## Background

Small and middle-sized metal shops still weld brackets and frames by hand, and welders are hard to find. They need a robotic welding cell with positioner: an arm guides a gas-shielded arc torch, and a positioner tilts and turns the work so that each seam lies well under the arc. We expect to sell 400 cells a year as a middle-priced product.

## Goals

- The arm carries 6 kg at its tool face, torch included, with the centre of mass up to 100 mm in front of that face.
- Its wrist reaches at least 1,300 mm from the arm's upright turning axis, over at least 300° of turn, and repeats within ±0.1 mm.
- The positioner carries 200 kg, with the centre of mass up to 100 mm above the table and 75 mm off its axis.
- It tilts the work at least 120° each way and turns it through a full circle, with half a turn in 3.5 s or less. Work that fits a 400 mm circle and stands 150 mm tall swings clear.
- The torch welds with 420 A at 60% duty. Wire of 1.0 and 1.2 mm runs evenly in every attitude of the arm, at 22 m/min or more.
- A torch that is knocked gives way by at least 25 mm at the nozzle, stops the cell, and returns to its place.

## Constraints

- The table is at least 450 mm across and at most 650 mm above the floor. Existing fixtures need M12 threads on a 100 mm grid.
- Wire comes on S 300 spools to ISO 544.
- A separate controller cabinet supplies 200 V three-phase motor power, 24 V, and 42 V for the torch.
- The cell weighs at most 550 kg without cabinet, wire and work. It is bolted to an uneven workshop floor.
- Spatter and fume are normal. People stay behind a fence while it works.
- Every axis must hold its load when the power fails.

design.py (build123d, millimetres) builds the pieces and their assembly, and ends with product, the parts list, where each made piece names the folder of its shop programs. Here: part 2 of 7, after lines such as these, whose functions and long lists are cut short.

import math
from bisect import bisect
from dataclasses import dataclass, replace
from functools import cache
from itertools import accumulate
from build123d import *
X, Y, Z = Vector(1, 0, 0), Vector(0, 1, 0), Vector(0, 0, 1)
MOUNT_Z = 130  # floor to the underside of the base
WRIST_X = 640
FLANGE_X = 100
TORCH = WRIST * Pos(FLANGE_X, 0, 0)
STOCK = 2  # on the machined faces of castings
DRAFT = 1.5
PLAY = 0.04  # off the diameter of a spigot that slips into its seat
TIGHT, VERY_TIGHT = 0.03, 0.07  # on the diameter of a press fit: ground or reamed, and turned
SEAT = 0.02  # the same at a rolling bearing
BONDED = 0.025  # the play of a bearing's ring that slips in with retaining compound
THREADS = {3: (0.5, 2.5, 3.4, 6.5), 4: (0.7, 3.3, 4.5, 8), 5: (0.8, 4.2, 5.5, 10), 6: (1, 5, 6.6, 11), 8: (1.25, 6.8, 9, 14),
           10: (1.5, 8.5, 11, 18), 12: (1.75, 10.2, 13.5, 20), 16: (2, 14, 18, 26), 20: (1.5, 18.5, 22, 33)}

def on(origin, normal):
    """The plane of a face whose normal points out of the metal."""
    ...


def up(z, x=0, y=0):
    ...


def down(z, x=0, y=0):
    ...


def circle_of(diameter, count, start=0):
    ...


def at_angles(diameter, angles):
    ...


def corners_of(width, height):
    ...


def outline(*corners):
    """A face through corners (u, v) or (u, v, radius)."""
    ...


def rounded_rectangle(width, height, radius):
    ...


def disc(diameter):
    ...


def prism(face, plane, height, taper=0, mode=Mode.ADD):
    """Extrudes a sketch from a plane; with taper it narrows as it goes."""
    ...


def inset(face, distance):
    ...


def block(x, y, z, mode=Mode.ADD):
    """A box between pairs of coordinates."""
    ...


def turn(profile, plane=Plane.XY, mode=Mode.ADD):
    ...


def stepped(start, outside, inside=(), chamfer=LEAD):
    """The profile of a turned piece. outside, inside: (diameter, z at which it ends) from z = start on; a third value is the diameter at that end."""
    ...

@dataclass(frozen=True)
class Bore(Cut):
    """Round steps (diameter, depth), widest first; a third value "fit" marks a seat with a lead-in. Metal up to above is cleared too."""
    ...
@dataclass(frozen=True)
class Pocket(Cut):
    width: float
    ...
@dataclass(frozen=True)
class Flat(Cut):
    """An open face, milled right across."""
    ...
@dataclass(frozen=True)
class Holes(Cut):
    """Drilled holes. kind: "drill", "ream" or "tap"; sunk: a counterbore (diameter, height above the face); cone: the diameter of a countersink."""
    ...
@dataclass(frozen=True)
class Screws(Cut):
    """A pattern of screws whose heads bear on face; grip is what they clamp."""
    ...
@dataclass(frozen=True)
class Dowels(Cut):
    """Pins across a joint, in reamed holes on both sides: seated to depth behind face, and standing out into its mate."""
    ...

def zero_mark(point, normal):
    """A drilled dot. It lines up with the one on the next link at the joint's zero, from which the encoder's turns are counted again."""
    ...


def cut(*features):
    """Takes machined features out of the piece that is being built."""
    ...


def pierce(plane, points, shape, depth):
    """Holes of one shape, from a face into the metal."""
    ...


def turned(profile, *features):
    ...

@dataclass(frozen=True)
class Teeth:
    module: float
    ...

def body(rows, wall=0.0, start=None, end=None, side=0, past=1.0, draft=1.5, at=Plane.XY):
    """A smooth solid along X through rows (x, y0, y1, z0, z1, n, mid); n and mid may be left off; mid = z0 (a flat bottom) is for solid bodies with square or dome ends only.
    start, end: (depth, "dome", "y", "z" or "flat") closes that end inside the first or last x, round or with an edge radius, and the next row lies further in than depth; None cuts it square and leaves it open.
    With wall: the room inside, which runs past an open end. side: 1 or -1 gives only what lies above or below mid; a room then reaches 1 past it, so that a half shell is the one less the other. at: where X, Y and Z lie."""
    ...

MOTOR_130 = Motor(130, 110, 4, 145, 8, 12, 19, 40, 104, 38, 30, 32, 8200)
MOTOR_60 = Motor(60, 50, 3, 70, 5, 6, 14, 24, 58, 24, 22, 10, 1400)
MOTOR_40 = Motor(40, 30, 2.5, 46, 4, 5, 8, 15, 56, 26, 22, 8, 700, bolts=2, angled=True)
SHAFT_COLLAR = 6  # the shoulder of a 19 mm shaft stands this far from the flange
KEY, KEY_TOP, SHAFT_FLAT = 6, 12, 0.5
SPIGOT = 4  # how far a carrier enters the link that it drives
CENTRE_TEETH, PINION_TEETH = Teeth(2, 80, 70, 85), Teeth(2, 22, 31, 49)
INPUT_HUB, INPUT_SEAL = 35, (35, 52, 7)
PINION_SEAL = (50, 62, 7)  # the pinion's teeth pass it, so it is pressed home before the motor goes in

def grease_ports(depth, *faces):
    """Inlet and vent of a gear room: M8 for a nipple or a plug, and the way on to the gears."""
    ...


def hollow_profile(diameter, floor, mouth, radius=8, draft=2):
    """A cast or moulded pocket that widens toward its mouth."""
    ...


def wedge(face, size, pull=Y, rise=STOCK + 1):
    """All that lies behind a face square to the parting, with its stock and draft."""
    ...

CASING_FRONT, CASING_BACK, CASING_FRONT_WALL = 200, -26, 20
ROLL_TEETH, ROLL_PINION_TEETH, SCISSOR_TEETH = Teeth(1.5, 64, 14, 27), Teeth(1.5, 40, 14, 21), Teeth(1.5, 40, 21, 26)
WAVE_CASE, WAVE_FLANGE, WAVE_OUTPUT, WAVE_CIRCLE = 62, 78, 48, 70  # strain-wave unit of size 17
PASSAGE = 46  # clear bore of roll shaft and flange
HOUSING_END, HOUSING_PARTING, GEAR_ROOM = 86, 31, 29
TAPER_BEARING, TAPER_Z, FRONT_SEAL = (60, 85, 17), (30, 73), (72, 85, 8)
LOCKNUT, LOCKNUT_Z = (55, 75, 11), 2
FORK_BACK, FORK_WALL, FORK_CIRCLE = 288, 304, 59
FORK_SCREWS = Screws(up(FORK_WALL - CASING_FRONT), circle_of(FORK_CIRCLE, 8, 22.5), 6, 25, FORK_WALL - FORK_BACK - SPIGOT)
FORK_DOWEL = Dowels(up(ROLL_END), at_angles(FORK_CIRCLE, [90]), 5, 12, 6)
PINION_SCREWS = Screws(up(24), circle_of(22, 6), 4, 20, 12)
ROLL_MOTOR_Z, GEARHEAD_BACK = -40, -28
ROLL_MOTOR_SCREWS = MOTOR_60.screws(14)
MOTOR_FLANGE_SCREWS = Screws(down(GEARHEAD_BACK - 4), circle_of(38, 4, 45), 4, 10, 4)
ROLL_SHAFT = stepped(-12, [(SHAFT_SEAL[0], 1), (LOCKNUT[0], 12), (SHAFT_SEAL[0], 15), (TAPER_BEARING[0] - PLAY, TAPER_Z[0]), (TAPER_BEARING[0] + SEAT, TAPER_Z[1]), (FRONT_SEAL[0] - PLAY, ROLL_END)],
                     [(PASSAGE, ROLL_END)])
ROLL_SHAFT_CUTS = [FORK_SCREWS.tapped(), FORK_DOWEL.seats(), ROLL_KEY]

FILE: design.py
ROLL_GEAR = stepped(LOCKNUT_Z + LOCKNUT[2], [(72, ROLL_TEETH.start), (ROLL_TEETH.tip, ROLL_TEETH.end), (72, TAPER_Z[0])], [(TAPER_BEARING[0], TAPER_Z[0])])
ROLL_KEYWAY = TAPER_BEARING[0] / 2 + 2.8
ROLL_PINION = stepped(8, [(55, ROLL_PINION_TEETH.start), (ROLL_PINION_TEETH.tip, ROLL_PINION_TEETH.end)], [(WAVE_OUTPUT, 8 + SPIGOT), (10, ROLL_PINION_TEETH.end)])
# The pinion is split. Six springs of 90 N turn its front half against the other flanks of the gear with 11.5 N m, which is 18 N m at the joint: there is no play up to the rated torque.
SCISSOR_SPRING, SCISSOR_RADIUS, SCISSOR_TURNS = (1.2, 6.4, 3.5, 11.1, 9), 21.7, tuple(range(0, 360, 60))  # wire, outside, active coils, free and fitted length
SCISSOR_BORE, SCISSOR_TOP = 33, GEAR_ROOM - 1


def spring_pockets(face, shift):
    """Half of each spring lies in either half of the pinion, and bears on one end of its pocket."""
    return Pocket(face, SCISSOR_SPRING[1] + 2.6, SCISSOR_SPRING[4] + 1, 1.6, SCISSOR_SPRING[1] / 2 + 0.05, 0.1, [(SCISSOR_RADIUS, 0.5 + shift)], SCISSOR_TURNS)


ROLL_PINION_CUTS = [Holes(up(ROLL_PINION_TEETH.end), PINION_SCREWS.points, THREADS[4][2], 9, through=True), spring_pockets(up(ROLL_PINION_TEETH.end), 0)]
SCISSOR_GEAR = stepped(SCISSOR_TEETH.start, [(SCISSOR_TEETH.tip, SCISSOR_TEETH.end)], [(SCISSOR_BORE, SCISSOR_TEETH.end)], 0.3)
SCISSOR_POCKETS = spring_pockets(down(SCISSOR_TEETH.start), SCISSOR_RADIUS * math.radians(2 * SCISSOR_TEETH.slack))
SCISSOR_HUB = stepped(SCISSOR_TEETH.start - 2, [(10 - PLAY, SCISSOR_TEETH.start), (SCISSOR_BORE - 2 * PLAY, SCISSOR_TEETH.end + 0.1), (40, SCISSOR_TOP)], chamfer=0.3)
SCISSOR_HUB_HOLES = PINION_SCREWS.clearance(sunk=SCISSOR_TOP - PINION_SCREWS.face.origin.Z, depth=3)
MOTOR_FLANGE = stepped(ROLL_MOTOR_Z, [(82, GEARHEAD_BACK + 2)], [(MOTOR_60.pilot, ROLL_MOTOR_Z + 4), (27, GEARHEAD_BACK), (WAVE_CASE, GEARHEAD_BACK + 2)])
MOTOR_FLANGE_CUTS = [MOTOR_FLANGE_SCREWS.clearance(sunk=4), ROLL_MOTOR_SCREWS.tapped(through=14).at(Pos(0, 0, ROLL_MOTOR_Z))]


def keyway(to, start, end, width=KEY):
    block((0, to), (-width / 2, width / 2), (start, end), Mode.SUBTRACT)


def geared(profile, teeth, *features, key_to=0):
    with BuildPart() as gear:
        turn(profile)
        teeth.cut()
        cut(*features)
        if key_to:
            keyway(key_to, min(z for _, z in profile), max(z for _, z in profile))
    return gear.part


def make_roll_shaft():
    return turned(ROLL_SHAFT, *ROLL_SHAFT_CUTS)


def make_roll_gear():
    return geared(ROLL_GEAR, ROLL_TEETH, key_to=ROLL_KEYWAY)


def make_roll_pinion():
    return geared(ROLL_PINION, ROLL_PINION_TEETH, *ROLL_PINION_CUTS)


def make_scissor_gear():
    return geared(SCISSOR_GEAR, SCISSOR_TEETH, SCISSOR_POCKETS)


def make_scissor_hub():
    return turned(SCISSOR_HUB, SCISSOR_HUB_HOLES)


def make_scissor_spring():
    return coil(SCISSOR_SPRING)


def make_roll_motor_flange():
    return turned(MOTOR_FLANGE, *MOTOR_FLANGE_CUTS)


# The pinion of the turn and table axes, in its motor's frame
PINION_WASHER = (6.6, 28, 2)  # its rubber face shuts the keyway
DRIVE_PINION = stepped(SHAFT_COLLAR, [(PINION_SEAL[0], SHAFT_COLLAR + 8), (INPUT_HUB, PINION_TEETH.start), (PINION_TEETH.tip, PINION_TEETH.end)],
                       [(MOTOR_130.shaft, MOTOR_130.shaft_length), (PINION_WASHER[1] + 1, PINION_TEETH.end)])
PINION_DRAW_SCREW = Screws(up(MOTOR_130.shaft_length + PINION_WASHER[2]), [(0, 0)], 6, 16, PINION_WASHER[2])


def make_drive_pinion():
    return geared(DRIVE_PINION, PINION_TEETH, key_to=KEY_TOP + 0.3)


# ---------------------------------------------------------------- fork
FORK_HALF, TINE_GAP, FORK_CROWN, FORK_FRONT, FORK_HEAD = 68, 54, 8, 480, 52
HEAD_SLOPES = (-38, 15)  # at which the tines' lower and upper edges leave their round heads


def head_corners(slope, waist_x, radius):
    """The waist of a tine's edge, and its corner on the head."""
    a, z = math.radians(slope), math.copysign(FORK_HEAD, slope)
    x = WRIST_X - z * math.tan(a / 2)
    return [(waist_x, z - (x - waist_x) * math.tan(a), radius), (x, z, FORK_HEAD), (WRIST_X + FORK_HEAD, z, FORK_HEAD)]


# The cheeks lie round the motors and fall, along the belts, to a waist before the wrist
FORK_SIDE = [(330, 80, 26), (330, 14, 26), (415, 14, 200), *head_corners(HEAD_SLOPES[0], 582, 80), *head_corners(HEAD_SLOPES[1], 585, 100)[::-1], (484, 80, 80)]
# x, bottom and top in z, width, fullness, parting
FORK_BELLY = [(x, z0, z1, -w, w, n, 0) for x, z0, z1, w, n in [
    (FORK_BACK - 5, -48, 48, 48, 2), (312, -47, 57, 52, 2.2), (352, -45, 78, 60, 2.5), (410, -44, 78, 60, 2.4), (FORK_FRONT + 4, -42, 60, 53, 2.2)]]
FORK_FRONT_WALL, GUIDE_OPENING = 8, 70
FORK_ROOM = (344, 22, 78)  # back, floor and roof of the motors' room
BELLY_ROOM = [(x, z0, z1, -w, w, n, 0) for x, z0, z1, w, n in [
    (FORK_WALL, -37, 37, 37, 2), (352, -37, 62, 51, 2.4), (410, -37, 62, 51, 2.4), (FORK_FRONT - FORK_FRONT_WALL, -36, 50, 44, 2.2)]]
BELT_PITCH, BELT_Y, PULLEY_Y, WRIST_MOTOR_Z = 3, 75, 73, 50
BEND_BELT, TWIST_BELT = (603, 6, 28, 22), (507, 8, 16, 48)  # length, width, teeth of the motor's and of the wrist's pulley


def pitch_radius(teeth):
    return teeth * BELT_PITCH / (2 * math.pi)


def motor_x(belt):
    """Where a motor lies when its belt is taut."""
    a, b = pitch_radius(belt[2]), pitch_radius(belt[3])
    runs = belt[0] - math.pi * (a + b)
    apart = (runs + math.sqrt(runs ** 2 - 8 * (b - a) ** 2)) / 4
    return WRIST_X - math.sqrt(apart ** 2 - WRIST_MOTOR_Z ** 2)


def fork_face(way, x=0, z=0):
    """A side of the fork: 1 is the left, with the bend drive; -1 the right, with the twist drive."""
    return on((x, way * FORK_HALF, z), Y * way)


# The plugs of both motors lie in the gap between them, and their leads leave downward; they are plugged before the motors go in
WRIST_MOTORS = {way: Plane(fork_face(way, motor_x(belt), WRIST_MOTOR_Z).location * Rot(0, 0, 90 - 90 * way)) for way, belt in ((1, BEND_BELT), (-1, TWIST_BELT))}
WINDOW_SHIFT, MOTOR_PLATE = 4, (76, 38, 4)
PLATE_SCREWS = {way: Screws(face.offset(MOTOR_PLATE[2]), [(u + WINDOW_SHIFT, v) for u, v in corners_of(64, 22)], 4, 10, MOTOR_PLATE[2], "ISO7380") for way, face in WRIST_MOTORS.items()}
WRIST_MOTOR_SCREWS = MOTOR_40.screws(10)
COVER_EDGE = 5.5  # of the screws from the outline
COVER_POINTS = [tuple(round(v, 1) for v in inset(outline(*FORK_SIDE), COVER_EDGE).outer_wire().closest_points(Vector(*near))[0])[:2]
                for near in [(335, 47), (395, 19), (500, 2), (562, -12), (515, 62), *[(WRIST_X + u, v) for u, v in at_angles(93, (-90, -30, 30, 90))]]]
GASKET, GASKET_SHEET = 1.2, 1.5  # squeezed and free
COVER_HEIGHT, COVER_WALL, COVER_ROUND = 21, 4, 13
COVER_SCREWS = {way: Screws(fork_face(way).offset(8), [(x, -way * z) for x, z in COVER_POINTS], 4, 16, 8) for way in (1, -1)}
GUIDE_WALL, GUIDE_START = 2.5, 358
GUIDE_AXIS = on((0, 0, 0), X).location
GUIDE_SCREWS = Screws(up(FORK_FRONT + GUIDE_WALL), [(-42, 0), (42, 0)], 4, 10, GUIDE_WALL, "ISO7380")
BEND_UNIT_SCREWS = Screws(fork_face(1, WRIST_X), circle_of(WAVE_CIRCLE, 6), 4, 12, 6)
WRIST_BEARING, WRIST_BEARING_Y = (45, 58, 7), 57
FORK_CUTS = [
    *[Flat(fork_face(way, 512, 14), 380, 150, 5) for way in (1, -1)],
    Bore(fork_face(1, WRIST_X), [(WAVE_FLANGE + 1, BEND_UNIT_SCREWS.grip), (WAVE_CASE, FORK_HALF - TINE_GAP + 1, "fit")], 0.1),
    BEND_UNIT_SCREWS.tapped(through=FORK_HALF - TINE_GAP - BEND_UNIT_SCREWS.grip),
    Bore(fork_face(-1, WRIST_X), [(WRIST_BEARING[1] + BONDED, FORK_HALF - WRIST_BEARING_Y, "fit"), (WRIST_BEARING[1] - 4, FORK_HALF - TINE_GAP + 1)], 0.1),
    *[Pocket(face, 52, 44, 5.5, FORK_HALF - TINE_GAP + 1, 0.1, [(WINDOW_SHIFT, 0)]) for face in WRIST_MOTORS.values()],
    *[s.tapped() for s in (*PLATE_SCREWS.values(), *COVER_SCREWS.values())],
    Bore(on((FORK_BACK, 0, 0), -X), [(102, 0), (FRONT_SEAL[0], SPIGOT, "fit"), (PASSAGE, FORK_WALL - FORK_BACK + 1)], 5),
    Holes(on((FORK_BACK + SPIGOT, 0, 0), -X), FORK_SCREWS.points, THREADS[FORK_SCREWS.d][2], FORK_SCREWS.grip, through=True),
    FORK_DOWEL.mates().at(on((CASING_FRONT, 0, 0), X).location),
]
FORK_HOLES = [GUIDE_SCREWS.tapped(through=FORK_FRONT_WALL + 2).at(GUIDE_AXIS), zero_mark((FORK_BACK + 8, 49.5, 0), Y), zero_mark((WRIST_X + FORK_HEAD + 1.8, 61, 0), X)]


def side_plane(y):
    """Sketches of the fork's side are drawn in x and z."""
    return Plane.XZ.offset(-y)


def fork_outline(less=0):
    return inset(outline(*FORK_SIDE), less) if less else outline(*FORK_SIDE)


@cache
def fork_shell():
    half = FORK_HALF + STOCK
    with BuildPart() as fork:
        for way in (1, -1):
            loft([side_plane(way * half * t) * fork_outline(FORK_CROWN * (0.25 * t + 0.75 * t * t - 1)) for t in (0, 0.5, 1)])
        add(body(FORK_BELLY, at=Plane.XZ) & wedge(on((FORK_BACK, 0, 0), -X), 70))
    return fork.part


@cache
def fork_cores():
    (back, floor, roof), front = FORK_ROOM, FORK_FRONT - FORK_FRONT_WALL
    with BuildPart() as core:
        prism(outline((FORK_FRONT, -76, 6), (WRIST_X + 80, -76, 20), (WRIST_X + 80, 104, 20), (FORK_FRONT, 104, 6)), side_plane(TINE_GAP), 2 * TINE_GAP)
        prism(outline((back, floor, 8), (front, floor), (front, roof, 6), (back, roof, 16)), side_plane(TINE_GAP), 2 * TINE_GAP)
        add(body(BELLY_ROOM, at=Plane.XZ))
        prism(disc(GUIDE_OPENING), on((front - 1, 0, 0), X), FORK_FRONT_WALL + 2)
        turn([(0, -34), (PASSAGE / 2 - STOCK, -32), (PASSAGE / 2 - STOCK, 20), (0, 20)], on((FORK_BACK, 0, 0), X))
    return (core.part,)


def make_fork():
    with BuildPart() as fork:
        add(fork_shell())
        add(list(fork_cores()), mode=Mode.SUBTRACT)
        cut(*FORK_CUTS, *FORK_HOLES)
    return fork.part


@cache
def cover_room():
    """The outline of the room inside a fork cover."""
    return fork_outline(COVER_WALL).cut(*[Pos(*p) * disc(17) for p in COVER_POINTS]).faces()[0]


def cover_dome(way, start, wall):
    """The skin of a cover from y = start on, or with wall the room inside it."""
    top, r = FORK_HALF + GASKET + COVER_HEIGHT - wall, COVER_ROUND - wall
    crown = [(top - r * (1 - math.sin(a)), wall + 0.4 + r * (1 - math.cos(a))) for a in [k * math.pi / 8 for k in range(5)]]
    loft([side_plane(way * start) * fork_outline(wall), side_plane(way * crown[0][0]) * fork_outline(crown[0][1])], ruled=True)
    loft([side_plane(way * y) * fork_outline(round(less, 3)) for y, less in crown])


def cover_cuts(way):
    return [Flat(on((512, way * (FORK_HALF + GASKET), 14), -Y * way), 380, 150, 5), replace(COVER_SCREWS[way].clearance(), sunk=(8, STOCK))]


@cache
def cover_shell(way):
    rim = FORK_HALF + GASKET
    with BuildPart() as cover:
        cover_dome(way, rim - STOCK, 0)
        for point in COVER_POINTS:
            out = fork_outline().outer_wire().closest_points(Vector(*point))[0] - Vector(*point)
            notch = Pos(*point) * Rot(0, 0, math.degrees(math.atan2(out.Y, out.X))) * Pos(10, 0) * rounded_rectangle(30.8, 10.8, 5.4)
            prism(notch, side_plane(way * (rim + COVER_HEIGHT + 1)), way * (GASKET + COVER_HEIGHT - COVER_SCREWS[way].grip - 0.5), DRAFT, Mode.SUBTRACT)
    return cover.part


@cache
def cover_cores(way):
    with BuildPart() as core:
        cover_dome(way, FORK_HALF - 20, COVER_WALL)
        for point in COVER_POINTS:
            prism(Pos(*point) * disc(17), side_plane(way * (FORK_HALF - 21)), -way * 50, mode=Mode.SUBTRACT)
    return (core.part,)


def fork_cover(way):
    with BuildPart() as cover:
        add(cover_shell(way))
        add(list(cover_cores(way)), mode=Mode.SUBTRACT)
        cut(*cover_cuts(way))
    return cover.part


def make_left_fork_cover():
    return fork_cover(1)


def make_right_fork_cover():
    return fork_cover(-1)


def make_fork_gasket():
    with BuildPart() as gasket:
        prism(fork_outline(), Plane.XY, GASKET_SHEET)
        prism(cover_room(), Plane.XY, GASKET_SHEET, mode=Mode.SUBTRACT)
        pierce(up(GASKET_SHEET), COVER_POINTS, disc(THREADS[4][2]), GASKET_SHEET)
    return gasket.part


MOTOR_PLATE_HOLES = [WRIST_MOTOR_SCREWS.tapped(through=MOTOR_PLATE[2])]


def make_motor_plate():
    length, height, t = MOTOR_PLATE
    with BuildPart() as plate:
        prism(Pos(WINDOW_SHIFT, 0) * rounded_rectangle(length + 2, height + 2, 6), Plane.XY, t)
        pierce(up(t), [(0, 0)], disc(MOTOR_40.pilot + 0.2), t)
        pierce(up(t), PLATE_SCREWS[1].points, rounded_rectangle(7.5, 4.5, 2.25), t)  # slots to tension the belt
        cut(*MOTOR_PLATE_HOLES)
    return plate.part


GUIDE_FLANGE, GUIDE_FLARE = (100, 78, 38), 6
GUIDE_THROAT = PASSAGE / 2 + (FORK_FRONT - GUIDE_START) * math.tan(math.radians(0.6))


def cable_guide_skin():
    t, r = GUIDE_WALL, PASSAGE / 2
    with BuildPart() as skin:
        prism(rounded_rectangle(*GUIDE_FLANGE), up(FORK_FRONT + t), -t, 1)
        turn([(0, GUIDE_START), (r + t, GUIDE_START), (GUIDE_THROAT + t, FORK_FRONT, GUIDE_FLARE - t), (GUIDE_THROAT + GUIDE_FLARE + 1, FORK_FRONT), (GUIDE_THROAT + GUIDE_FLARE + 1, FORK_FRONT + 1), (0, FORK_FRONT + 1)])
    return skin.part


def make_cable_guide():
    """Closes the motor room, and leads the torch cable past the motors."""
    top = FORK_FRONT + GUIDE_WALL
    with BuildPart() as guide:
        add(cable_guide_skin())
        turn([(0, GUIDE_START), (PASSAGE / 2, GUIDE_START), (GUIDE_THROAT, top, GUIDE_FLARE), (GUIDE_THROAT + GUIDE_FLARE + 1, top), (GUIDE_THROAT + GUIDE_FLARE + 1, top + 1), (0, top + 1)], mode=Mode.SUBTRACT)
        cut(GUIDE_SCREWS.clearance())
    return guide.part


# ---------------------------------------------------------------- wrist
WRIST_FRONT, WRIST_RING, EAR, EAR_BORE = 78, 102, 52, 32
TWIST_EAR, BEND_EAR = (-52, -24), (31, 48)
FLANGE_TEETH, TWIST_TEETH = Teeth(0.6, 119, 69, 75.5), Teeth(0.6, 17, 62, 75.5)
LASH_TEETH = replace(FLANGE_TEETH, start=62.5, end=FLANGE_TEETH.start)  # the gear's rear half is turned against the other flanks, and clamped from the tool face
INNER_SEAL, INNER_SEAL_X = (50, 58, 4), 57
TWIST_OFFSET = FLANGE_TEETH.radius + TWIST_TEETH.radius
BEVEL_MODULE, BEVEL_PINION, BEVEL_WHEEL, BEVEL_FACE = 0.8, 15, 30, 4
BEVEL_LASH, SHIM = 0.015, 0.5  # off each gear of the lapped pair; a shim behind each hub is chosen to set the mesh
SMALL_BEARING, TWIST_BEARING_X = (8, 16, 5), (19, 51, 56)
PILOT_BEARING, PILOT_Y = (5, 13, 4), -TWIST_EAR[1]  # carries the input shaft beyond its pinion
COLLAR, RETAINER = (8.1, 10.4, 5), 1
JOURNAL, SMALL_SEAT = SMALL_BEARING[0] + SEAT / 4, SMALL_BEARING[1] - SEAT / 2
CROSS_ROLLER, CROSS_ROLLER_X, FLANGE_SEAL = (60, 76, 8), 76, (65, 78, 7)
CLAMP_GAP = 0.3  # the flange stands clear of its gear, so that their screws clamp the inner ring
FLANGE_SHIM = (70, CROSS_ROLLER[1] - 0.2, SHIM)  # chosen so that the bearing ring nips the outer ring by 0.02 as it seats on the housing
WRIST_AXIS = on((0, 0, 0), X).location
TWIST_AXIS = on((0, -TWIST_OFFSET, 0), X).location
TRUNNION_AXIS = on((0, 0, 0), -Y).location
BEND_UNIT = on((0, BEND_EAR[1] - SPIGOT, 0), Y).location
BEND_SPOT_FACE, BEND_GRIP = 30, 11.5  # the heads of the bend unit's screws lie on a face that is milled through the other ear
BEND_OUTPUT_SCREWS = Screws(down(-BEND_GRIP), PINION_SCREWS.points, 4, 20, BEND_GRIP)
TRUNNION_SCREWS = Screws(up(FORK_HALF + RETAINER), circle_of(38, 4, 45), 3, 25, FORK_HALF + RETAINER + TWIST_EAR[0])
RING_SCREWS = Screws(up(88), circle_of(90, 6, 30), 4, 20, 88 - WRIST_FRONT)
FLANGE_GEAR_SCREWS = Screws(up(89), circle_of(54, 6, 30), 3, 25, 89 - LASH_TEETH.end)
TOOL_CIRCLE = 56
ADAPTER_SCREWS = Screws(up(5), circle_of(TOOL_CIRCLE, 6), 4, 12, 5)
FLANGE_DOWEL = Dowels(up(0), at_angles(TOOL_CIRCLE, [15]), 4, 10, 5)
WRIST_PORTS = grease_ports(36, up(EAR - 2, 0, sum(TWIST_EAR) / 2 + 3)) + grease_ports(16, on((69, WRIST_RING / 2 + 0.5, 0), Y))
WRIST_MARK = zero_mark((59, WRIST_RING / 2, 0), Y)
# A ball round the bend axis that runs out into the flange's ring; the torch cable swings in a slot between its two ears
WRIST_ROWS = [(x, -w, w, -h, h, n, 0) for x, w, h, n in [
    (-EAR, 30, 4, 2.6), (-49, 41, 17, 2.8), (-42, 51, 31, 3), (-28, 58, 44, 3), (0, 61, EAR, 3), (30, 58, EAR - 1, 2.7), (58, 50.5, 50.5, 2.1), (WRIST_FRONT + 5, 51, 51, 2)]]
WRIST_SIDE, WRIST_SLOT_X = 51.5, 38
WRIST_CUTS = [
    Flat(on((10, TWIST_EAR[0], 0), -Y), 150, 100, 5),
    Bore(on((0, TWIST_EAR[0], 0), -Y), [(EAR_BORE, TWIST_EAR[1] - TWIST_EAR[0] - 1, "fit"), (BEND_SPOT_FACE + 0.5, TWIST_EAR[1] - TWIST_EAR[0] + 1)], 0.1),
    Bore(BEND_OUTPUT_SCREWS.face, [(BEND_SPOT_FACE, 0)]).at(BEND_UNIT),
    TRUNNION_SCREWS.tapped().at(TRUNNION_AXIS),
    Bore(on((0, BEND_EAR[1], 0), Y), [(WAVE_CASE + 8, 0), (WAVE_OUTPUT, SPIGOT, "fit")], 5),
    Holes(on((0, BEND_EAR[1] - SPIGOT, 0), Y), BEND_OUTPUT_SCREWS.points, THREADS[4][2], BEND_OUTPUT_SCREWS.grip, through=True),
    Flat(on((WRIST_FRONT, 0, 0), X), 116, 112),
    Bore(on((WRIST_FRONT, 0, 0), X), [(CROSS_ROLLER[1], WRIST_FRONT - CROSS_ROLLER_X, "fit"), (FLANGE_TEETH.tip + 1, WRIST_FRONT - TWIST_TEETH.start),
                                      (INNER_SEAL[1], WRIST_FRONT - INNER_SEAL_X, "fit"), (INNER_SEAL[0] + 2, WRIST_FRONT - INNER_SEAL_X + 2), (PASSAGE, 42)], 0.1),
    Bore(up(WRIST_FRONT), [(SMALL_BEARING[1] + BONDED, WRIST_FRONT - TWIST_BEARING_X[0], "fit"), (13, WRIST_FRONT - 13)], 0.1).at(TWIST_AXIS),
    RING_SCREWS.tapped().at(WRIST_AXIS),
]


@cache
def wrist_housing_shell():
    with BuildPart() as wrist:
        add(body(WRIST_ROWS) & wedge(on((WRIST_FRONT, 0, 0), X), 60, Z) & wedge(on((0, TWIST_EAR[0], 0), -Y), 60, Z, STOCK) & wedge(on((0, WRIST_SIDE, 0), Y), 60, Z, 0))
        slot = outline((-70, TWIST_EAR[1], 4), (WRIST_SLOT_X, TWIST_EAR[1], 4), (WRIST_SLOT_X, BEND_EAR[0], 4), (-70, BEND_EAR[0], 4))
        for way in (1, -1):
            prism(slot, Plane.XY, 60 * way, -DRAFT, Mode.SUBTRACT)
    return wrist.part


@cache
def wrist_housing_cores():
    r = PASSAGE / 2 - STOCK
    return (turned([(0, -20), (r, -19), (r, 104), (0, 106)]).moved(WRIST_AXIS),)


def make_wrist_housing():
    with BuildPart() as wrist:
        add(wrist_housing_shell())
        add(list(wrist_housing_cores()), mode=Mode.SUBTRACT)
        cut(*WRIST_CUTS, *WRIST_PORTS, WRIST_MARK)
    return wrist.part


TRUNNION_BORE_Y = FORK_HALF - 2 * SMALL_BEARING[2]
TRUNNION = stepped(-TWIST_EAR[0] - 2, [(EAR_BORE - PLAY, -TWIST_EAR[0]), (WRIST_BEARING[0] + SEAT, WRIST_BEARING_Y + WRIST_BEARING[2]), (WRIST_BEARING[0] + 4, FORK_HALF)],
                   [(28, TRUNNION_BORE_Y - 1.5), (14, TRUNNION_BORE_Y), (SMALL_SEAT, FORK_HALF)])
PULLEY_WIDTH, BEVEL_BORES, BEVEL_HUB_D = 11, (5, 6), (10, 12)
BEVEL_HUBS = (TRUNNION_BORE_Y - TWIST_OFFSET - SHIM, TWIST_BEARING_X[0] - COLLAR[2] - SHIM)
BEVEL_PINS = [Dowels(on((hub / 2, 0, end - back), X), [(0, 0)], d, hub, hub) for hub, end, back, d in zip(BEVEL_HUB_D, BEVEL_HUBS, (2, 3), (1.5, 2))]
INPUT_SHAFT = stepped(PILOT_Y, [(BEVEL_BORES[0] - 0.2, PILOT_Y + 0.6, BEVEL_BORES[0] - BONDED), (BEVEL_BORES[0] - BONDED, TRUNNION_BORE_Y), (JOURNAL, PULLEY_Y + PULLEY_WIDTH)], chamfer=0.3)
TWIST_SHAFT = stepped(6, [(BEVEL_BORES[1] - 0.02, BEVEL_HUBS[1] + SHIM), (JOURNAL, TWIST_BEARING_X[2] + SMALL_BEARING[2]), (8.6, TWIST_TEETH.start), (TWIST_TEETH.tip, TWIST_TEETH.end)], chamfer=0.3)
PILOT_CAP = stepped(PILOT_Y - 2, [(EAR_BORE - 3.2, PILOT_Y + 1), (EAR_BORE + VERY_TIGHT, PILOT_Y + PILOT_BEARING[2])],
                    [(0, PILOT_Y - 0.8), (10.5, PILOT_Y), (PILOT_BEARING[1] - SEAT / 2, PILOT_Y + PILOT_BEARING[2])], 0.3)
TWIST_SPACER = stepped(TWIST_BEARING_X[0] + SMALL_BEARING[2], [(SMALL_BEARING[1] - 0.08, TWIST_BEARING_X[1])], [(13, TWIST_BEARING_X[1])], 0.3)
SHAFT_COLLAR_RING = stepped(0, [COLLAR[1:]], [COLLAR[::2]], 0.2)


def shaft_flat(d, z):
    """A flat for a set screw."""
    return Pocket(on((d / 2 - SHAFT_FLAT, 0, z), X), 14, 4, 2, 0, 1)


def pin_hole(k):
    return BEVEL_PINS[k].seats(through=BEVEL_HUB_D[k])


INPUT_FLAT, INPUT_PIN_HOLE = shaft_flat(SMALL_BEARING[0], PULLEY_Y + PULLEY_WIDTH / 2), pin_hole(0).at(Pos(0, 0, TWIST_OFFSET))
LASH_PILOT = 49
FLANGE_GEAR = stepped(FLANGE_TEETH.start, [(FLANGE_TEETH.tip, FLANGE_TEETH.end), (64, CROSS_ROLLER_X), (CROSS_ROLLER[0] - PLAY, CROSS_ROLLER_X + 2)],
                      [(LASH_PILOT, LASH_TEETH.end + 2), (PASSAGE, CROSS_ROLLER_X + 2)], 0.3)
FLANGE_GEAR_HOLES = Holes(up(CROSS_ROLLER_X + 2), FLANGE_GEAR_SCREWS.points, THREADS[3][2], CROSS_ROLLER_X + 2 - FLANGE_TEETH.start, through=True)
LASH_RING = stepped(INNER_SEAL_X - 1, [(INNER_SEAL[0], LASH_TEETH.start), (LASH_TEETH.tip, LASH_TEETH.end), (LASH_PILOT - PLAY, LASH_TEETH.end + 1.5)], [(PASSAGE, LASH_TEETH.end + 1.5)], 0.3)
LASH_THREADS = FLANGE_GEAR_SCREWS.tapped(through=LASH_TEETH.end - LASH_TEETH.start)
FLANGE = stepped(CROSS_ROLLER_X + 2 + CLAMP_GAP, [(CROSS_ROLLER[0] + SEAT, CROSS_ROLLER_X + CROSS_ROLLER[2]), (FLANGE_SEAL[0] - PLAY, FLANGE_X)], [(PASSAGE, FLANGE_X)])
FLANGE_CUTS = [ADAPTER_SCREWS.tapped().at(Pos(0, 0, FLANGE_X)), FLANGE_DOWEL.seats().at(Pos(0, 0, FLANGE_X)),
               replace(FLANGE_GEAR_SCREWS.clearance(depth=11), sunk=(6, FLANGE_X - FLANGE_GEAR_SCREWS.face.origin.Z))]
FLANGE_SEAL_X = 87
BEARING_RING = stepped(WRIST_FRONT, [(WRIST_RING, FLANGE_SEAL_X + FLANGE_SEAL[2])], [(CROSS_ROLLER[1], CROSS_ROLLER_X + CROSS_ROLLER[2] + SHIM), (71, FLANGE_SEAL_X), (FLANGE_SEAL[1], FLANGE_SEAL_X + FLANGE_SEAL[2])])
RING_HOLES = RING_SCREWS.clearance(sunk=6)
RING_MARK = zero_mark((WRIST_RING / 2, 0, 89), X)


def make_trunnion():
    return turned(TRUNNION, TRUNNION_SCREWS.clearance())


def make_twist_input_shaft():
    return turned(INPUT_SHAFT, INPUT_FLAT, INPUT_PIN_HOLE)


def make_twist_shaft():
    return geared(TWIST_SHAFT, TWIST_TEETH, pin_hole(1))


def make_pilot_cap():
    return turned(PILOT_CAP)


def make_twist_spacer():
    return turned(TWIST_SPACER)


def make_shaft_collar():
    """Fills the way from a bearing's inner ring to the gear or pulley that locates the shaft."""
    return turned(SHAFT_COLLAR_RING)


def make_bearing_retainer():
    return plate(disc(46), RETAINER, ([(0, 0)], disc(13)), clear(TRUNNION_SCREWS))


def make_flange_gear():
    return geared(FLANGE_GEAR, FLANGE_TEETH, FLANGE_GEAR_HOLES)


def make_lash_ring():
    """Its neck runs in the seal that shuts the gear room off from the cable's passage."""
    return geared(LASH_RING, LASH_TEETH, LASH_THREADS)


def make_flange():
    """Tool face: 65 spigot, 46 bore, six M4 and a dowel hole 4 H7 on a circle of 56."""
    return turned(FLANGE, *FLANGE_CUTS)


def make_bearing_ring():
    return turned(BEARING_RING, RING_HOLES, RING_MARK)


# ---------------------------------------------------------------- torch: the wire runs along z from the flange, the neck bends toward y
TORCH_AXIS = TORCH * WRIST_AXIS
BODY, BODY_BACK, BODY_FRONT = 76, 12, 150
TORCH_CABLE, LINER, WIRE = 16, 4, 1
CABLE_THREAD, CABLE_SEAL, CABLE_END, CABLE_BORE = 12, (12.2, 17, 1.5), 23, 6.5  # each end of the torch cable screws in on a copper washer, which carries the current and seals the gas


def cable_thread(z):
    return Holes(down(z), [(0, 0)], CABLE_THREAD, 13, "tap")


SLIP_RING, SLIP_RING_Z, DRIVE_RING_Z = (22, 42, 22), -13, 2  # an O-ring on the spindle takes its rotor along
ADAPTER = stepped(-3, [(86, 24)], [(FLANGE_SEAL[0], 0), (SLIP_RING[1] + 0.1, SLIP_RING_Z + SLIP_RING[2]), (24, BODY_BACK), (BODY, 24)])
BODY_SCREWS = [Screws(on((u, v, 18), (u, v, 0)), [(0, 0)], 5, 12, 5, "ISO7380") for u, v in ((43, 0), (0, 43), (-43, 0), (0, -43))]
LEAD_PORT = Holes(on((*at_angles(86, [210])[0], 5), (*at_angles(2, [210])[0], 0)), [(0, 0)], 5, 23, through=True)
BODY_DOWEL = Dowels(down(BODY_BACK), at_angles(64, [-30]), 4, 10, 5)
ADAPTER_HOLES = [LEAD_PORT, *[s.clearance(depth=6) for s in BODY_SCREWS], FLANGE_DOWEL.mates(), BODY_DOWEL.mates(), zero_mark((43, 0, 3), X)]
ADAPTER_SINKS = ADAPTER_SCREWS.clearance(sunk=BODY_BACK - ADAPTER_SCREWS.grip)

BUSH_BORE, BUSH_Z, SPINDLE_D, SPINDLE_BACK, SPINDLE_RING_Z = 30, (17, 50), 20, -26, (23, 41)
CONTACT_BUSH = stepped(BUSH_Z[0], [(BUSH_BORE + VERY_TIGHT, BUSH_Z[1])], [(SPINDLE_D, BUSH_Z[1])])
SPINDLE_PLAY = 0.08
CONTACT_BAND, BAND_Z = (18.6, 20.2, 11.6), 26.2
SPINDLE_GROOVES = [(16.6, SPINDLE_RING_Z[0], 2.8), (CONTACT_BAND[0], BAND_Z + CONTACT_BAND[2] / 2, 12), (16.6, SPINDLE_RING_Z[1], 2.8)]  # root, middle, width
SPINDLE = stepped(SPINDLE_BACK, [(SLIP_RING[0] - 0.1, DRIVE_RING_Z - 1.4), (18.6, DRIVE_RING_Z + 1.4), (SLIP_RING[0] - 0.1, BODY_BACK + 0.1), (28, BUSH_Z[0] - 0.1),
                        *[step for d, z, w in SPINDLE_GROOVES for step in ((SPINDLE_D - SPINDLE_PLAY, z - w / 2), (d, z + w / 2))],
                        (SPINDLE_D - SPINDLE_PLAY, BUSH_Z[1] - 1)], [(THREADS[CABLE_THREAD][1], SPINDLE_BACK + 16), (CABLE_BORE, BUSH_Z[1] - 1)], 0.3)


def spanner_flats(across, z, length):
    return [Pocket(on((across / 2 * way, 0, z), X * way), 20, length, 2.5, 0, 2) for way in (1, -1)]


SPINDLE_FLATS = spanner_flats(19, SPINDLE_BACK + 3, 14)
FEED_TEETH, FEED_PINION_TEETH = Teeth(0.8, 27, 0, 6), Teeth(0.8, 18, 0, 6)
FEED_Z, DECK_X, SLIDE_X, MOTOR_X = 100, -12, -18, -26
ROLL_Y, ROLL_APART = FEED_TEETH.radius, FEED_TEETH.radius + FEED_PINION_TEETH.radius
FEED_MOTOR = on((MOTOR_X, -ROLL_Y, FEED_Z), X).location
FEED_PINION_PLACE = on((DECK_X, -ROLL_Y, FEED_Z), X).location
FEED_PLACES = [on((DECK_X, y, FEED_Z + z), X).location for y in (-ROLL_Y, ROLL_Y) for z in (-ROLL_APART, ROLL_APART)]
FEED_MOTOR_SCREWS = Screws(up(4), circle_of(32, 4, 45), 3, 10, 4)
ROLL_PIN, ROLL_SEAT, ROLL_WIDTH, SLIDE_LIFT = 6, 12, 16, 0.8
ROLL_BUSH = (ROLL_PIN + 0.02, 8, 15)  # pressed in after the roll, on a pin that sizes its bore last
SLIDE, SLIDE_Y, GUIDE_Y = (64, 15), 10.5, 8.5
SLIDE_RIB = (4, 12, 21)  # stands up between the two gears, so that the springs press in line with the wire
GUIDE_PIN = on((SLIDE_X, GUIDE_Y + SLIDE_LIFT / 2, FEED_Z), X).location
SPRING_TOP, SPRING_ROW = 27, (-5, 5)
PRESSURE_SPRING = (1.2, 6.4, 3.5, 11.1, SPRING_TOP - SLIDE_Y - SLIDE[1] / 2)
SENSOR_BACK, SENSOR_WALL, SENSOR_FRONT, SENSOR_BORE = BODY_FRONT + 3, 182, 192, 54
HOLDER_BACK, SPRING_FLOOR, SENSOR_TRAVEL, SENSOR_TILT, SEAT_CIRCLE = 173, 145, 6, 7, 40
SENSOR_SPRING = (3.2, 30, 3.5, 45, HOLDER_BACK - SPRING_FLOOR)
SENSOR_SCREWS = Screws(up(BODY_FRONT + 8), circle_of(67, 4, 45), 4, 16, 8)
TORCH_COVER_SCREWS = {way: Screws(on((way * (BODY / 2 + 3), 0, 0), X * way), [(0, way * z) for z in (56, 144)], 4, 10, 3, "ISO7380") for way in (1, -1)}
GAS_WAY, GAS_TUBE = (5.8, 0), 4
# Each braid has a ferrule crimped on both ends: one is silver-soldered into the neck holder, and a set screw clamps the other in the body
BRAID, FERRULE, FERRULE_Z, BRAID_ANGLES = 5, (6.4, 8), 141, (30, 150, 270)
BRAID_POINTS = at_angles(SEAT_CIRCLE, BRAID_ANGLES)
BRAID_THREADS = [Holes(on((u, v, FERRULE_Z + FERRULE[1] / 2), (u, v, 0)), [(0, 0)], 5, 15.5, "tap", True) for u, v in at_angles(BODY, BRAID_ANGLES)]
SPRING_THREADS = Holes(on((0, BODY / 2, FEED_Z), Y), [(x, 0) for x in SPRING_ROW], 8, 14.5, "tap", True)
TORCH_BODY = stepped(BODY_BACK, [(BODY - 0.1, BODY_FRONT), (SENSOR_BORE - PLAY, HOLDER_BACK - SENSOR_TRAVEL)],
                     [(BUSH_BORE, BUSH_Z[1]), (0, SPRING_FLOOR), (SENSOR_SPRING[1] + 0.5, SENSOR_BACK), (47, HOLDER_BACK - SENSOR_TRAVEL)])
BODY_CUTS = [
    Pocket(on((DECK_X, -1, FEED_Z), X), 50, 76, 7, 0, 52),
    Pocket(on((DECK_X, 12.5, FEED_Z), X), 21, SLIDE[0] + 0.2, 6.5, DECK_X - SLIDE_X, 0.1),
    Bore(up(DECK_X - MOTOR_X), [(22, DECK_X - MOTOR_X + 2)], 0.1).at(FEED_MOTOR),
    Bore(FEED_MOTOR_SCREWS.face, [(THREADS[3][3], 0)], 10.1, FEED_MOTOR_SCREWS.points).at(FEED_MOTOR),
    Pocket(on((MOTOR_X, 0, FEED_Z), -X), 80, 50, 12, 0, 14),
]
BODY_HOLES = [
    FEED_MOTOR_SCREWS.clearance().at(FEED_MOTOR),
    *[Holes(up(0), [(0, 0)], 4, 7.5, "tap").at(place) for place in FEED_PLACES[:2]],
    Holes(up(0), [(0, 0)], 4, SLIDE_X - MOTOR_X, "tap", True).at(GUIDE_PIN),
    *[s.tapped() for s in (*BODY_SCREWS, *TORCH_COVER_SCREWS.values(), SENSOR_SCREWS)],
    SPRING_THREADS, BODY_DOWEL.seats(),
    Holes(down(BUSH_Z[1]), [(0, 0), GAS_WAY], LINER, 13, through=True), Holes(up(SPRING_FLOOR), [(0, 0), GAS_WAY], LINER + 0.5, 8, through=True),
    Holes(up(SENSOR_BACK), BRAID_POINTS, FERRULE[0] + 0.1, SENSOR_BACK - FERRULE_Z), *BRAID_THREADS,
]
FEED_GEAR = stepped(0, [(FEED_TEETH.tip, FEED_TEETH.end), (15, 8), (ROLL_SEAT + TIGHT, ROLL_WIDTH - 0.2)], [(ROLL_BUSH[1] - TIGHT, ROLL_WIDTH - 0.2)], 0.3)
FEED_ROLL_D = 2 * ROLL_Y - 0.4  # grooved for wire of 1.0 and 1.2; other sizes take other rolls and tips
FEED_ROLL = stepped(8, [(FEED_ROLL_D, -DECK_X - 0.5), (FEED_ROLL_D - 0.4, -DECK_X + 0.5), (FEED_ROLL_D, ROLL_WIDTH - 0.3)], [(ROLL_SEAT, ROLL_WIDTH - 0.3)], 0.3)
FEED_SHAFT, FEED_SET_Z = 6, -4
FEED_PINION = stepped(-8, [(12, 0), (FEED_PINION_TEETH.tip, FEED_PINION_TEETH.end)], [(FEED_SHAFT + 0.02, FEED_PINION_TEETH.end)], 0.3)
FEED_PINION_HOLE = Holes(on((6, 0, FEED_SET_Z), X), [(0, 0)], 3, 3.6, "tap", True)
SLIDE_OUTLINE = rounded_rectangle(SLIDE[1], SLIDE[0], 6.5)
SLIDE_PLACE = on((DECK_X, SLIDE_Y, FEED_Z), X).location
SLIDE_CUTS = [Pocket(down(SLIDE_X - DECK_X), ROLL_PIN + SLIDE_LIFT, ROLL_PIN + 0.05, ROLL_PIN / 2, DECK_X - SLIDE_X + 0.5, 0.1, [(GUIDE_Y - SLIDE_Y, 0)]),
              Holes(down(SLIDE_X - DECK_X), [(ROLL_Y - SLIDE_Y, z) for z in (-ROLL_APART, ROLL_APART)], 4, DECK_X - SLIDE_X, "tap", True)]
BALL, BALL_Z = 6, SENSOR_WALL + 1
SEAT_HOLE, SEAT_CONE = 3, 5  # the holder rests on each ball with the flank of a countersink of 90 degrees
BALL_SEAT, BALL_CONE = 2.75, math.tan(math.radians(31))  # each ball is pressed home on the cone that a drill of 118 degrees leaves
BALL_POINTS, SWITCH_POINTS = circle_of(SEAT_CIRCLE, 3), circle_of(SEAT_CIRCLE, 3, 60)
HOLDER_FACE, HOLDER_END = BALL_Z - (BALL * math.sqrt(2) - SEAT_CONE) / 2, 217
SENSOR_HOUSING = stepped(BODY_FRONT, [(BODY - 0.5, BODY_FRONT + 8), (59, SENSOR_WALL), (59, SENSOR_FRONT, 52)], [(SENSOR_BORE, SENSOR_WALL), (29, SENSOR_FRONT)])
SENSOR_HOLES = [SENSOR_SCREWS.clearance(), Holes(down(SENSOR_WALL), BALL_POINTS, BALL - TIGHT, BALL_SEAT, "ream", point=BALL_CONE), Holes(up(SENSOR_FRONT), SWITCH_POINTS, 6.05, SENSOR_FRONT - SENSOR_WALL, "ream", True)]
SOCKET_FLOOR, BAYONET_Z, PLUG_RING_Z, PLUG_SHOULDER, NECK_START = 201, 209, 213.5, 227, 231
NECK_HOLDER = stepped(HOLDER_BACK - 4, [(22, HOLDER_BACK), (50, HOLDER_FACE), (26, HOLDER_END)], [(LINER, SOCKET_FLOOR), (16, HOLDER_END)])
NECK_PIN, PLUG_END = (0, 10.5), NECK_START + 12
NECK_TUBE, NECK_WALL, NECK_STRAIGHTS, NECK_BEND, NECK_RADIUS = 14, 3, (75, 80), 36, 60
HOLDER_HOLES = [Holes(up(HOLDER_FACE), BALL_POINTS, SEAT_HOLE, 2.5, cone=SEAT_CONE), Holes(up(HOLDER_END), [NECK_PIN], 2.5 + PLAY, 5, "ream"),
                Holes(up(HOLDER_FACE), BRAID_POINTS, FERRULE[0] + 0.1, HOLDER_FACE - HOLDER_BACK, through=True), Holes(down(HOLDER_BACK - 4), [GAS_WAY], GAS_TUBE, SOCKET_FLOOR - HOLDER_BACK + 4, through=True),
                *[Holes(on((13 * way, 0, BAYONET_Z), X * way), [(0, 0)], 4 - 0.02, 5.5, "ream", True) for way in (1, -1)]]
NECK_PLUG = stepped(SOCKET_FLOOR + 1, [(16 - PLAY, PLUG_RING_Z - 1.4), (12.6, PLUG_RING_Z + 1.4), (16 - PLAY, HOLDER_END), (25.6, PLUG_SHOULDER), (20, PLUG_END)],
                    [(6.5, NECK_START), (NECK_TUBE - VERY_TIGHT, PLUG_END)], 0.3)
PLUG_HOLE = Holes(down(HOLDER_END), [(0, -NECK_PIN[1])], 2.5 - 0.02, 5, "ream")
# The slots rise by a self-locking angle: a hand's 3 N m draws the plug's face onto the holder's with some 600 N
SLEEVE_D, SLEEVE_BACK, BAYONET_RAMP, BAYONET_TURN = 34, 203, 4, 30
SLEEVE = stepped(SLEEVE_BACK, [(SLEEVE_D, NECK_START)], [(26.2, PLUG_SHOULDER), (20.2, NECK_START)])
SLOT_FACE = on((SLEEVE_D / 2, 0, BAYONET_Z), X)
SLEEVE_SLOTS = [slot.at(Rot(0, 0, angle)) for angle in (0, 180)
                for slot in (Pocket(SLOT_FACE, 7, 12, 2, 10, 0.1, [(7.2, -3.6)]), Pocket(SLOT_FACE, 14, 4.4, 2.2, 10, 0.1, [(2, 0.2)], (-BAYONET_RAMP,)))]
SLEEVE_LOCK = Holes(on((0, -19, 212), -Y), [(0, 0)], 4, 6.2, "tap", True)
JACKET = stepped(SLEEVE_BACK, [(42, NECK_START + 1), (42, NECK_START + 4, 26), (26, PLUG_END + 2)], [(SLEEVE_D - VERY_TIGHT, NECK_START), (20.4, PLUG_END + 0.2), (NECK_TUBE + 2.4, PLUG_END + 2)])
JACKET_HOLE = Holes(SLEEVE_LOCK.face.offset(2), [(0, 0)], 4.2, 4.5, through=True)
NECK_END = Pos(0, NECK_RADIUS, NECK_START + NECK_STRAIGHTS[0]) * Rot(-NECK_BEND, 0, 0) * Pos(0, -NECK_RADIUS, NECK_STRAIGHTS[1])
# The nozzle screws by hand onto its insulator, and that onto the tip holder; with the nozzle off, a spanner of 7 changes the tip
HOLDER_THREAD, NOZZLE_THREAD = (14, 1, 4, 12), Holes(down(4), [(0, 0)], 20, 10, "tap")
TIP_HOLDER = stepped(-8, [(18, 2), (12.4, HOLDER_THREAD[2]), (HOLDER_THREAD[0], HOLDER_THREAD[3]), (12, 26)], [(NECK_TUBE + 0.1, 0), (5, 26)])
TIP_HOLDER_HOLES = [Holes(up(26), [(0, 0)], 6, 10, "tap"), Holes(on((6, 0, 14), X), [(0, 0)], 2, 12, through=True)]
TIP_THREAD = (6, 1, 18, 24)
CONTACT_TIP = stepped(18, [(6, 24), (4.6, 26), (8, 40), (8, 46, 5)], [(2.5, 36), (2.5, 36.24, 1.2), (1.2, 46)], 0.4)
TIP_FLATS = spanner_flats(7, 32, 8)
NOZZLE_INSULATOR = stepped(-8, [(25, 4), (NOZZLE_THREAD.d, 12)], [(18.2, 2), (HOLDER_THREAD[0], 12)])
NOZZLE = stepped(4, [(25, 26), (25, 48, 18)], [(NOZZLE_THREAD.drill, 30), (NOZZLE_THREAD.drill, 45, 16.4), (14, 48)], 0.3)
ARC_Z = 57  # the wire stands 11 out of the tip


def make_torch_adapter():
    return turned(ADAPTER, ADAPTER_SINKS, *ADAPTER_HOLES)


def make_torch_body():
    return turned(TORCH_BODY, *BODY_CUTS, *BODY_HOLES)


def make_contact_bush():
    return turned(CONTACT_BUSH)


def make_rotary_spindle():
    """Stands still with the torch cable while the torch turns round it."""
    return turned(SPINDLE, *SPINDLE_FLATS, cable_thread(SPINDLE_BACK))


def make_feed_gear():
    return geared(FEED_GEAR, FEED_TEETH)


def make_feed_roll():
    return turned(FEED_ROLL)


def make_feed_pinion():
    return geared(FEED_PINION, FEED_PINION_TEETH, FEED_PINION_HOLE)


def make_pressure_slide():
    with BuildPart() as slide:
        prism(SLIDE_OUTLINE, Plane.XY, SLIDE_X - DECK_X)
        block((SLIDE[1] / 2 - SLIDE_RIB[0], SLIDE[1] / 2), (-SLIDE_RIB[1] / 2, SLIDE_RIB[1] / 2), (0, SLIDE_RIB[2]))
        cut(*SLIDE_CUTS)
    return slide.part


def coil(spring):
    wire, outside, _, _, fitted = spring
    return turned(stepped(0, [(outside, fitted)], [(outside - 2 * wire, fitted)], 0))


def make_pressure_spring():
    return coil(PRESSURE_SPRING)


def make_sensor_spring():
    return coil(SENSOR_SPRING)


# The two halves shut in all that is live: a collar lies over the body's screws, a lip over the sensor, and a hood over the motor. They part in the plane x = 0
SHELL_WALL, SHELL_THIN, SHELL_GAP, COLLAR_R, COLLAR_Z, LIP_R, LIP_Z = 3, 2.5, 0.2, 46.2, 11, 16, SENSOR_FRONT + 2.5
HOOD_R, HOOD_END = 23.5, -69  # inside, from the motor's face


def torch_cover_skin(way):
    r, collar = BODY / 2 + SHELL_WALL, COLLAR_R + SHELL_THIN
    with BuildPart() as skin:
        turn([(0, COLLAR_Z - 3), (collar, COLLAR_Z), (collar, 25, 3), (r, 31.5, 3), (r, 163, 20), (29.5, SENSOR_FRONT), (28, LIP_Z + 2, 1.5), (0, LIP_Z + 3)])
        if way < 0:
            turn(hollow_profile(2 * (HOOD_R + SHELL_THIN), HOOD_END - SHELL_THIN, 20, 4, 1), Plane(FEED_MOTOR))
            fillet(skin.edges().filter_by(GeomType.BSPLINE), SHELL_WALL)
        block((-60, SHELL_GAP) if way > 0 else (-SHELL_GAP, 60), (-60, 60), (0, 200), Mode.SUBTRACT)
    return skin.part


def torch_cover_mouths():
    """The openings for the adapter and for the neck; their sides lean by 4 degrees where they meet the parting."""
    lean = math.radians(4)
    section = lambda r: outline((r / math.sin(lean), 0, r), (0, r / math.cos(lean)), (-r / math.sin(lean), 0, r), (0, -r / math.cos(lean)))
    return [Solid.extrude(face * section(r), face.z_dir * 80) for r, face in ((COLLAR_R, down(COLLAR_Z + 1)), (LIP_R, up(LIP_Z + 1)))]


def torch_cover_room(way):
    """What is hollow in a half, with its vents and holes."""
    r, motor = BODY / 2, Plane(FEED_MOTOR)
    vent = lambda face, points, shape, depth: [prism(Pos(*p) * shape, face.offset(-depth), depth + 1, 1.5) for p in points]
    with BuildPart() as room:
        turn([(0, 0), (COLLAR_R, 0), (COLLAR_R, 23.5, 1), (r, 30, 4), (r, 162.5), (26.6, SENSOR_FRONT), (25.6, LIP_Z), (LIP_R, LIP_Z + 0.4), (LIP_R, 200), (0, 200)])
        add(TORCH_COVER_SCREWS[way].clearance(depth=SHELL_WALL + 1).solids())
        notch = outline((-8, -2.4, 2), (0, -2.7), (8, -2.4, 2), (8, 2.4, 2), (0, 2.7), (-8, 2.4, 2))  # for the key that sets the pressure
        prism(notch, SPRING_THREADS.face.offset(-3), SHELL_WALL + 4)
        if way < 0:
            end = Plane(FEED_MOTOR * Rot(0, 0, 180) * down(HOOD_END - SHELL_THIN).location)
            turn(hollow_profile(2 * HOOD_R, HOOD_END, 20, 1.5, 1), motor)
            vent(end, [(0, -FEED_PLUG.origin.Y)], rounded_rectangle(15.2, 11.2, 2), SHELL_THIN + 0.5)
            for k, length in enumerate((34, 34, 28, 16)):
                vent(end, [(0, 6 * k - 1)], rounded_rectangle(length, 3, 1.4), SHELL_THIN + 0.5)
            prism(disc(2.4), on((-25, 0, SENSOR_FRONT + 1.1), -X), 7)  # for the switches' lead
        else:
            vent(on((r + SHELL_WALL, 0, 0), X), [(0, FEED_Z + 8 * k) for k in range(-2, 3)], rounded_rectangle(26, 3.2, 1.5), 7)
    return room.part


def torch_cover(way):
    with BuildPart() as cover:
        add(torch_cover_skin(way))
        add(torch_cover_room(way), mode=Mode.SUBTRACT)
    return cover.part


def make_torch_lid():
    return torch_cover(1)


def make_torch_shell():
    return torch_cover(-1)


def make_sensor_housing():
    return turned(SENSOR_HOUSING, *SENSOR_HOLES)


def make_neck_holder():
    return turned(NECK_HOLDER, *HOLDER_HOLES)


def make_neck_plug():
    return turned(NECK_PLUG, PLUG_HOLE)


def make_bayonet_sleeve():
    return turned(SLEEVE, *SLEEVE_SLOTS, SLEEVE_LOCK)


def make_sleeve_jacket():
    """Insulates sleeve and plug; the sleeve's screw keys it."""
    return turned(JACKET, JACKET_HOLE)


def neck_tube(outside, bore, start, short):
    """A tube along the neck, from z = start until short of its end."""
    with BuildPart() as tube:
        with BuildLine(Plane.YZ):
            Line((0, start), (0, NECK_START + NECK_STRAIGHTS[0]))
            bend = CenterArc((NECK_RADIUS, NECK_START + NECK_STRAIGHTS[0]), NECK_RADIUS, 180, -NECK_BEND)
            Line(bend @ 1, tuple((NECK_END * Pos(0, 0, -short)).position)[1:])
        with BuildSketch(up(start)):
            Circle(outside / 2)
            Circle(bore / 2, mode=Mode.SUBTRACT)
        sweep()
    return tube.part


def make_neck():
    return neck_tube(NECK_TUBE, NECK_TUBE - 2 * NECK_WALL, NECK_START, 0)


def make_neck_sleeve():
    """Keeps the live neck off the work."""
    return neck_tube(NECK_TUBE + 2, NECK_TUBE, PLUG_END, 8)


def make_tip_holder():
    return turned(TIP_HOLDER, *TIP_HOLDER_HOLES)


def make_contact_tip():
    return turned(CONTACT_TIP, *TIP_FLATS)


def make_nozzle_insulator():
    return turned(NOZZLE_INSULATOR)


def make_gas_nozzle():
    return turned(NOZZLE, NOZZLE_THREAD)


# ---------------------------------------------------------------- pedestal and base panel
PEDESTAL_FOOT, PEDESTAL_PLATE, PEDESTAL_TOP, COLUMN, COLUMN_WALL = (440, 500), 25, 320, 220, 10
PEDESTAL_ANCHORS = corners_of(PEDESTAL_FOOT[0] - 70, PEDESTAL_FOOT[1] - 70)
ANCHOR_HOLE = 22
LEVEL_SCREWS = Screws(up(45), corners_of(PEDESTAL_FOOT[0] - 70, PEDESTAL_FOOT[1] - 160), 16, 45, 45 - PEDESTAL_PLATE, "ISO4017")  # one beside each anchor's hole
LEVEL_THREADS = LEVEL_SCREWS.tapped(through=PEDESTAL_PLATE)
PEDESTAL_FACED = PEDESTAL_PLATE - STOCK  # the top is faced after welding
COLUMN_LENGTH = MOUNT_Z - PEDESTAL_PLATE - PEDESTAL_FACED


def plate(face, t, *openings, holes=()):
    """A flat piece; openings: (points, shape) for each kind that the laser cuts; holes: those that are drilled."""
    with BuildPart() as piece:
        prism(face, Plane.XY, t)
        for points, shape in openings:
            pierce(up(t), points, shape, t)
        cut(*holes)
    return piece.part


def clear(screws):
    return screws.points, disc(THREADS[screws.d][2])


def make_pedestal_foot():
    return plate(rounded_rectangle(*PEDESTAL_FOOT, 20), PEDESTAL_PLATE, (PEDESTAL_ANCHORS, disc(ANCHOR_HOLE)), holes=[LEVEL_THREADS])
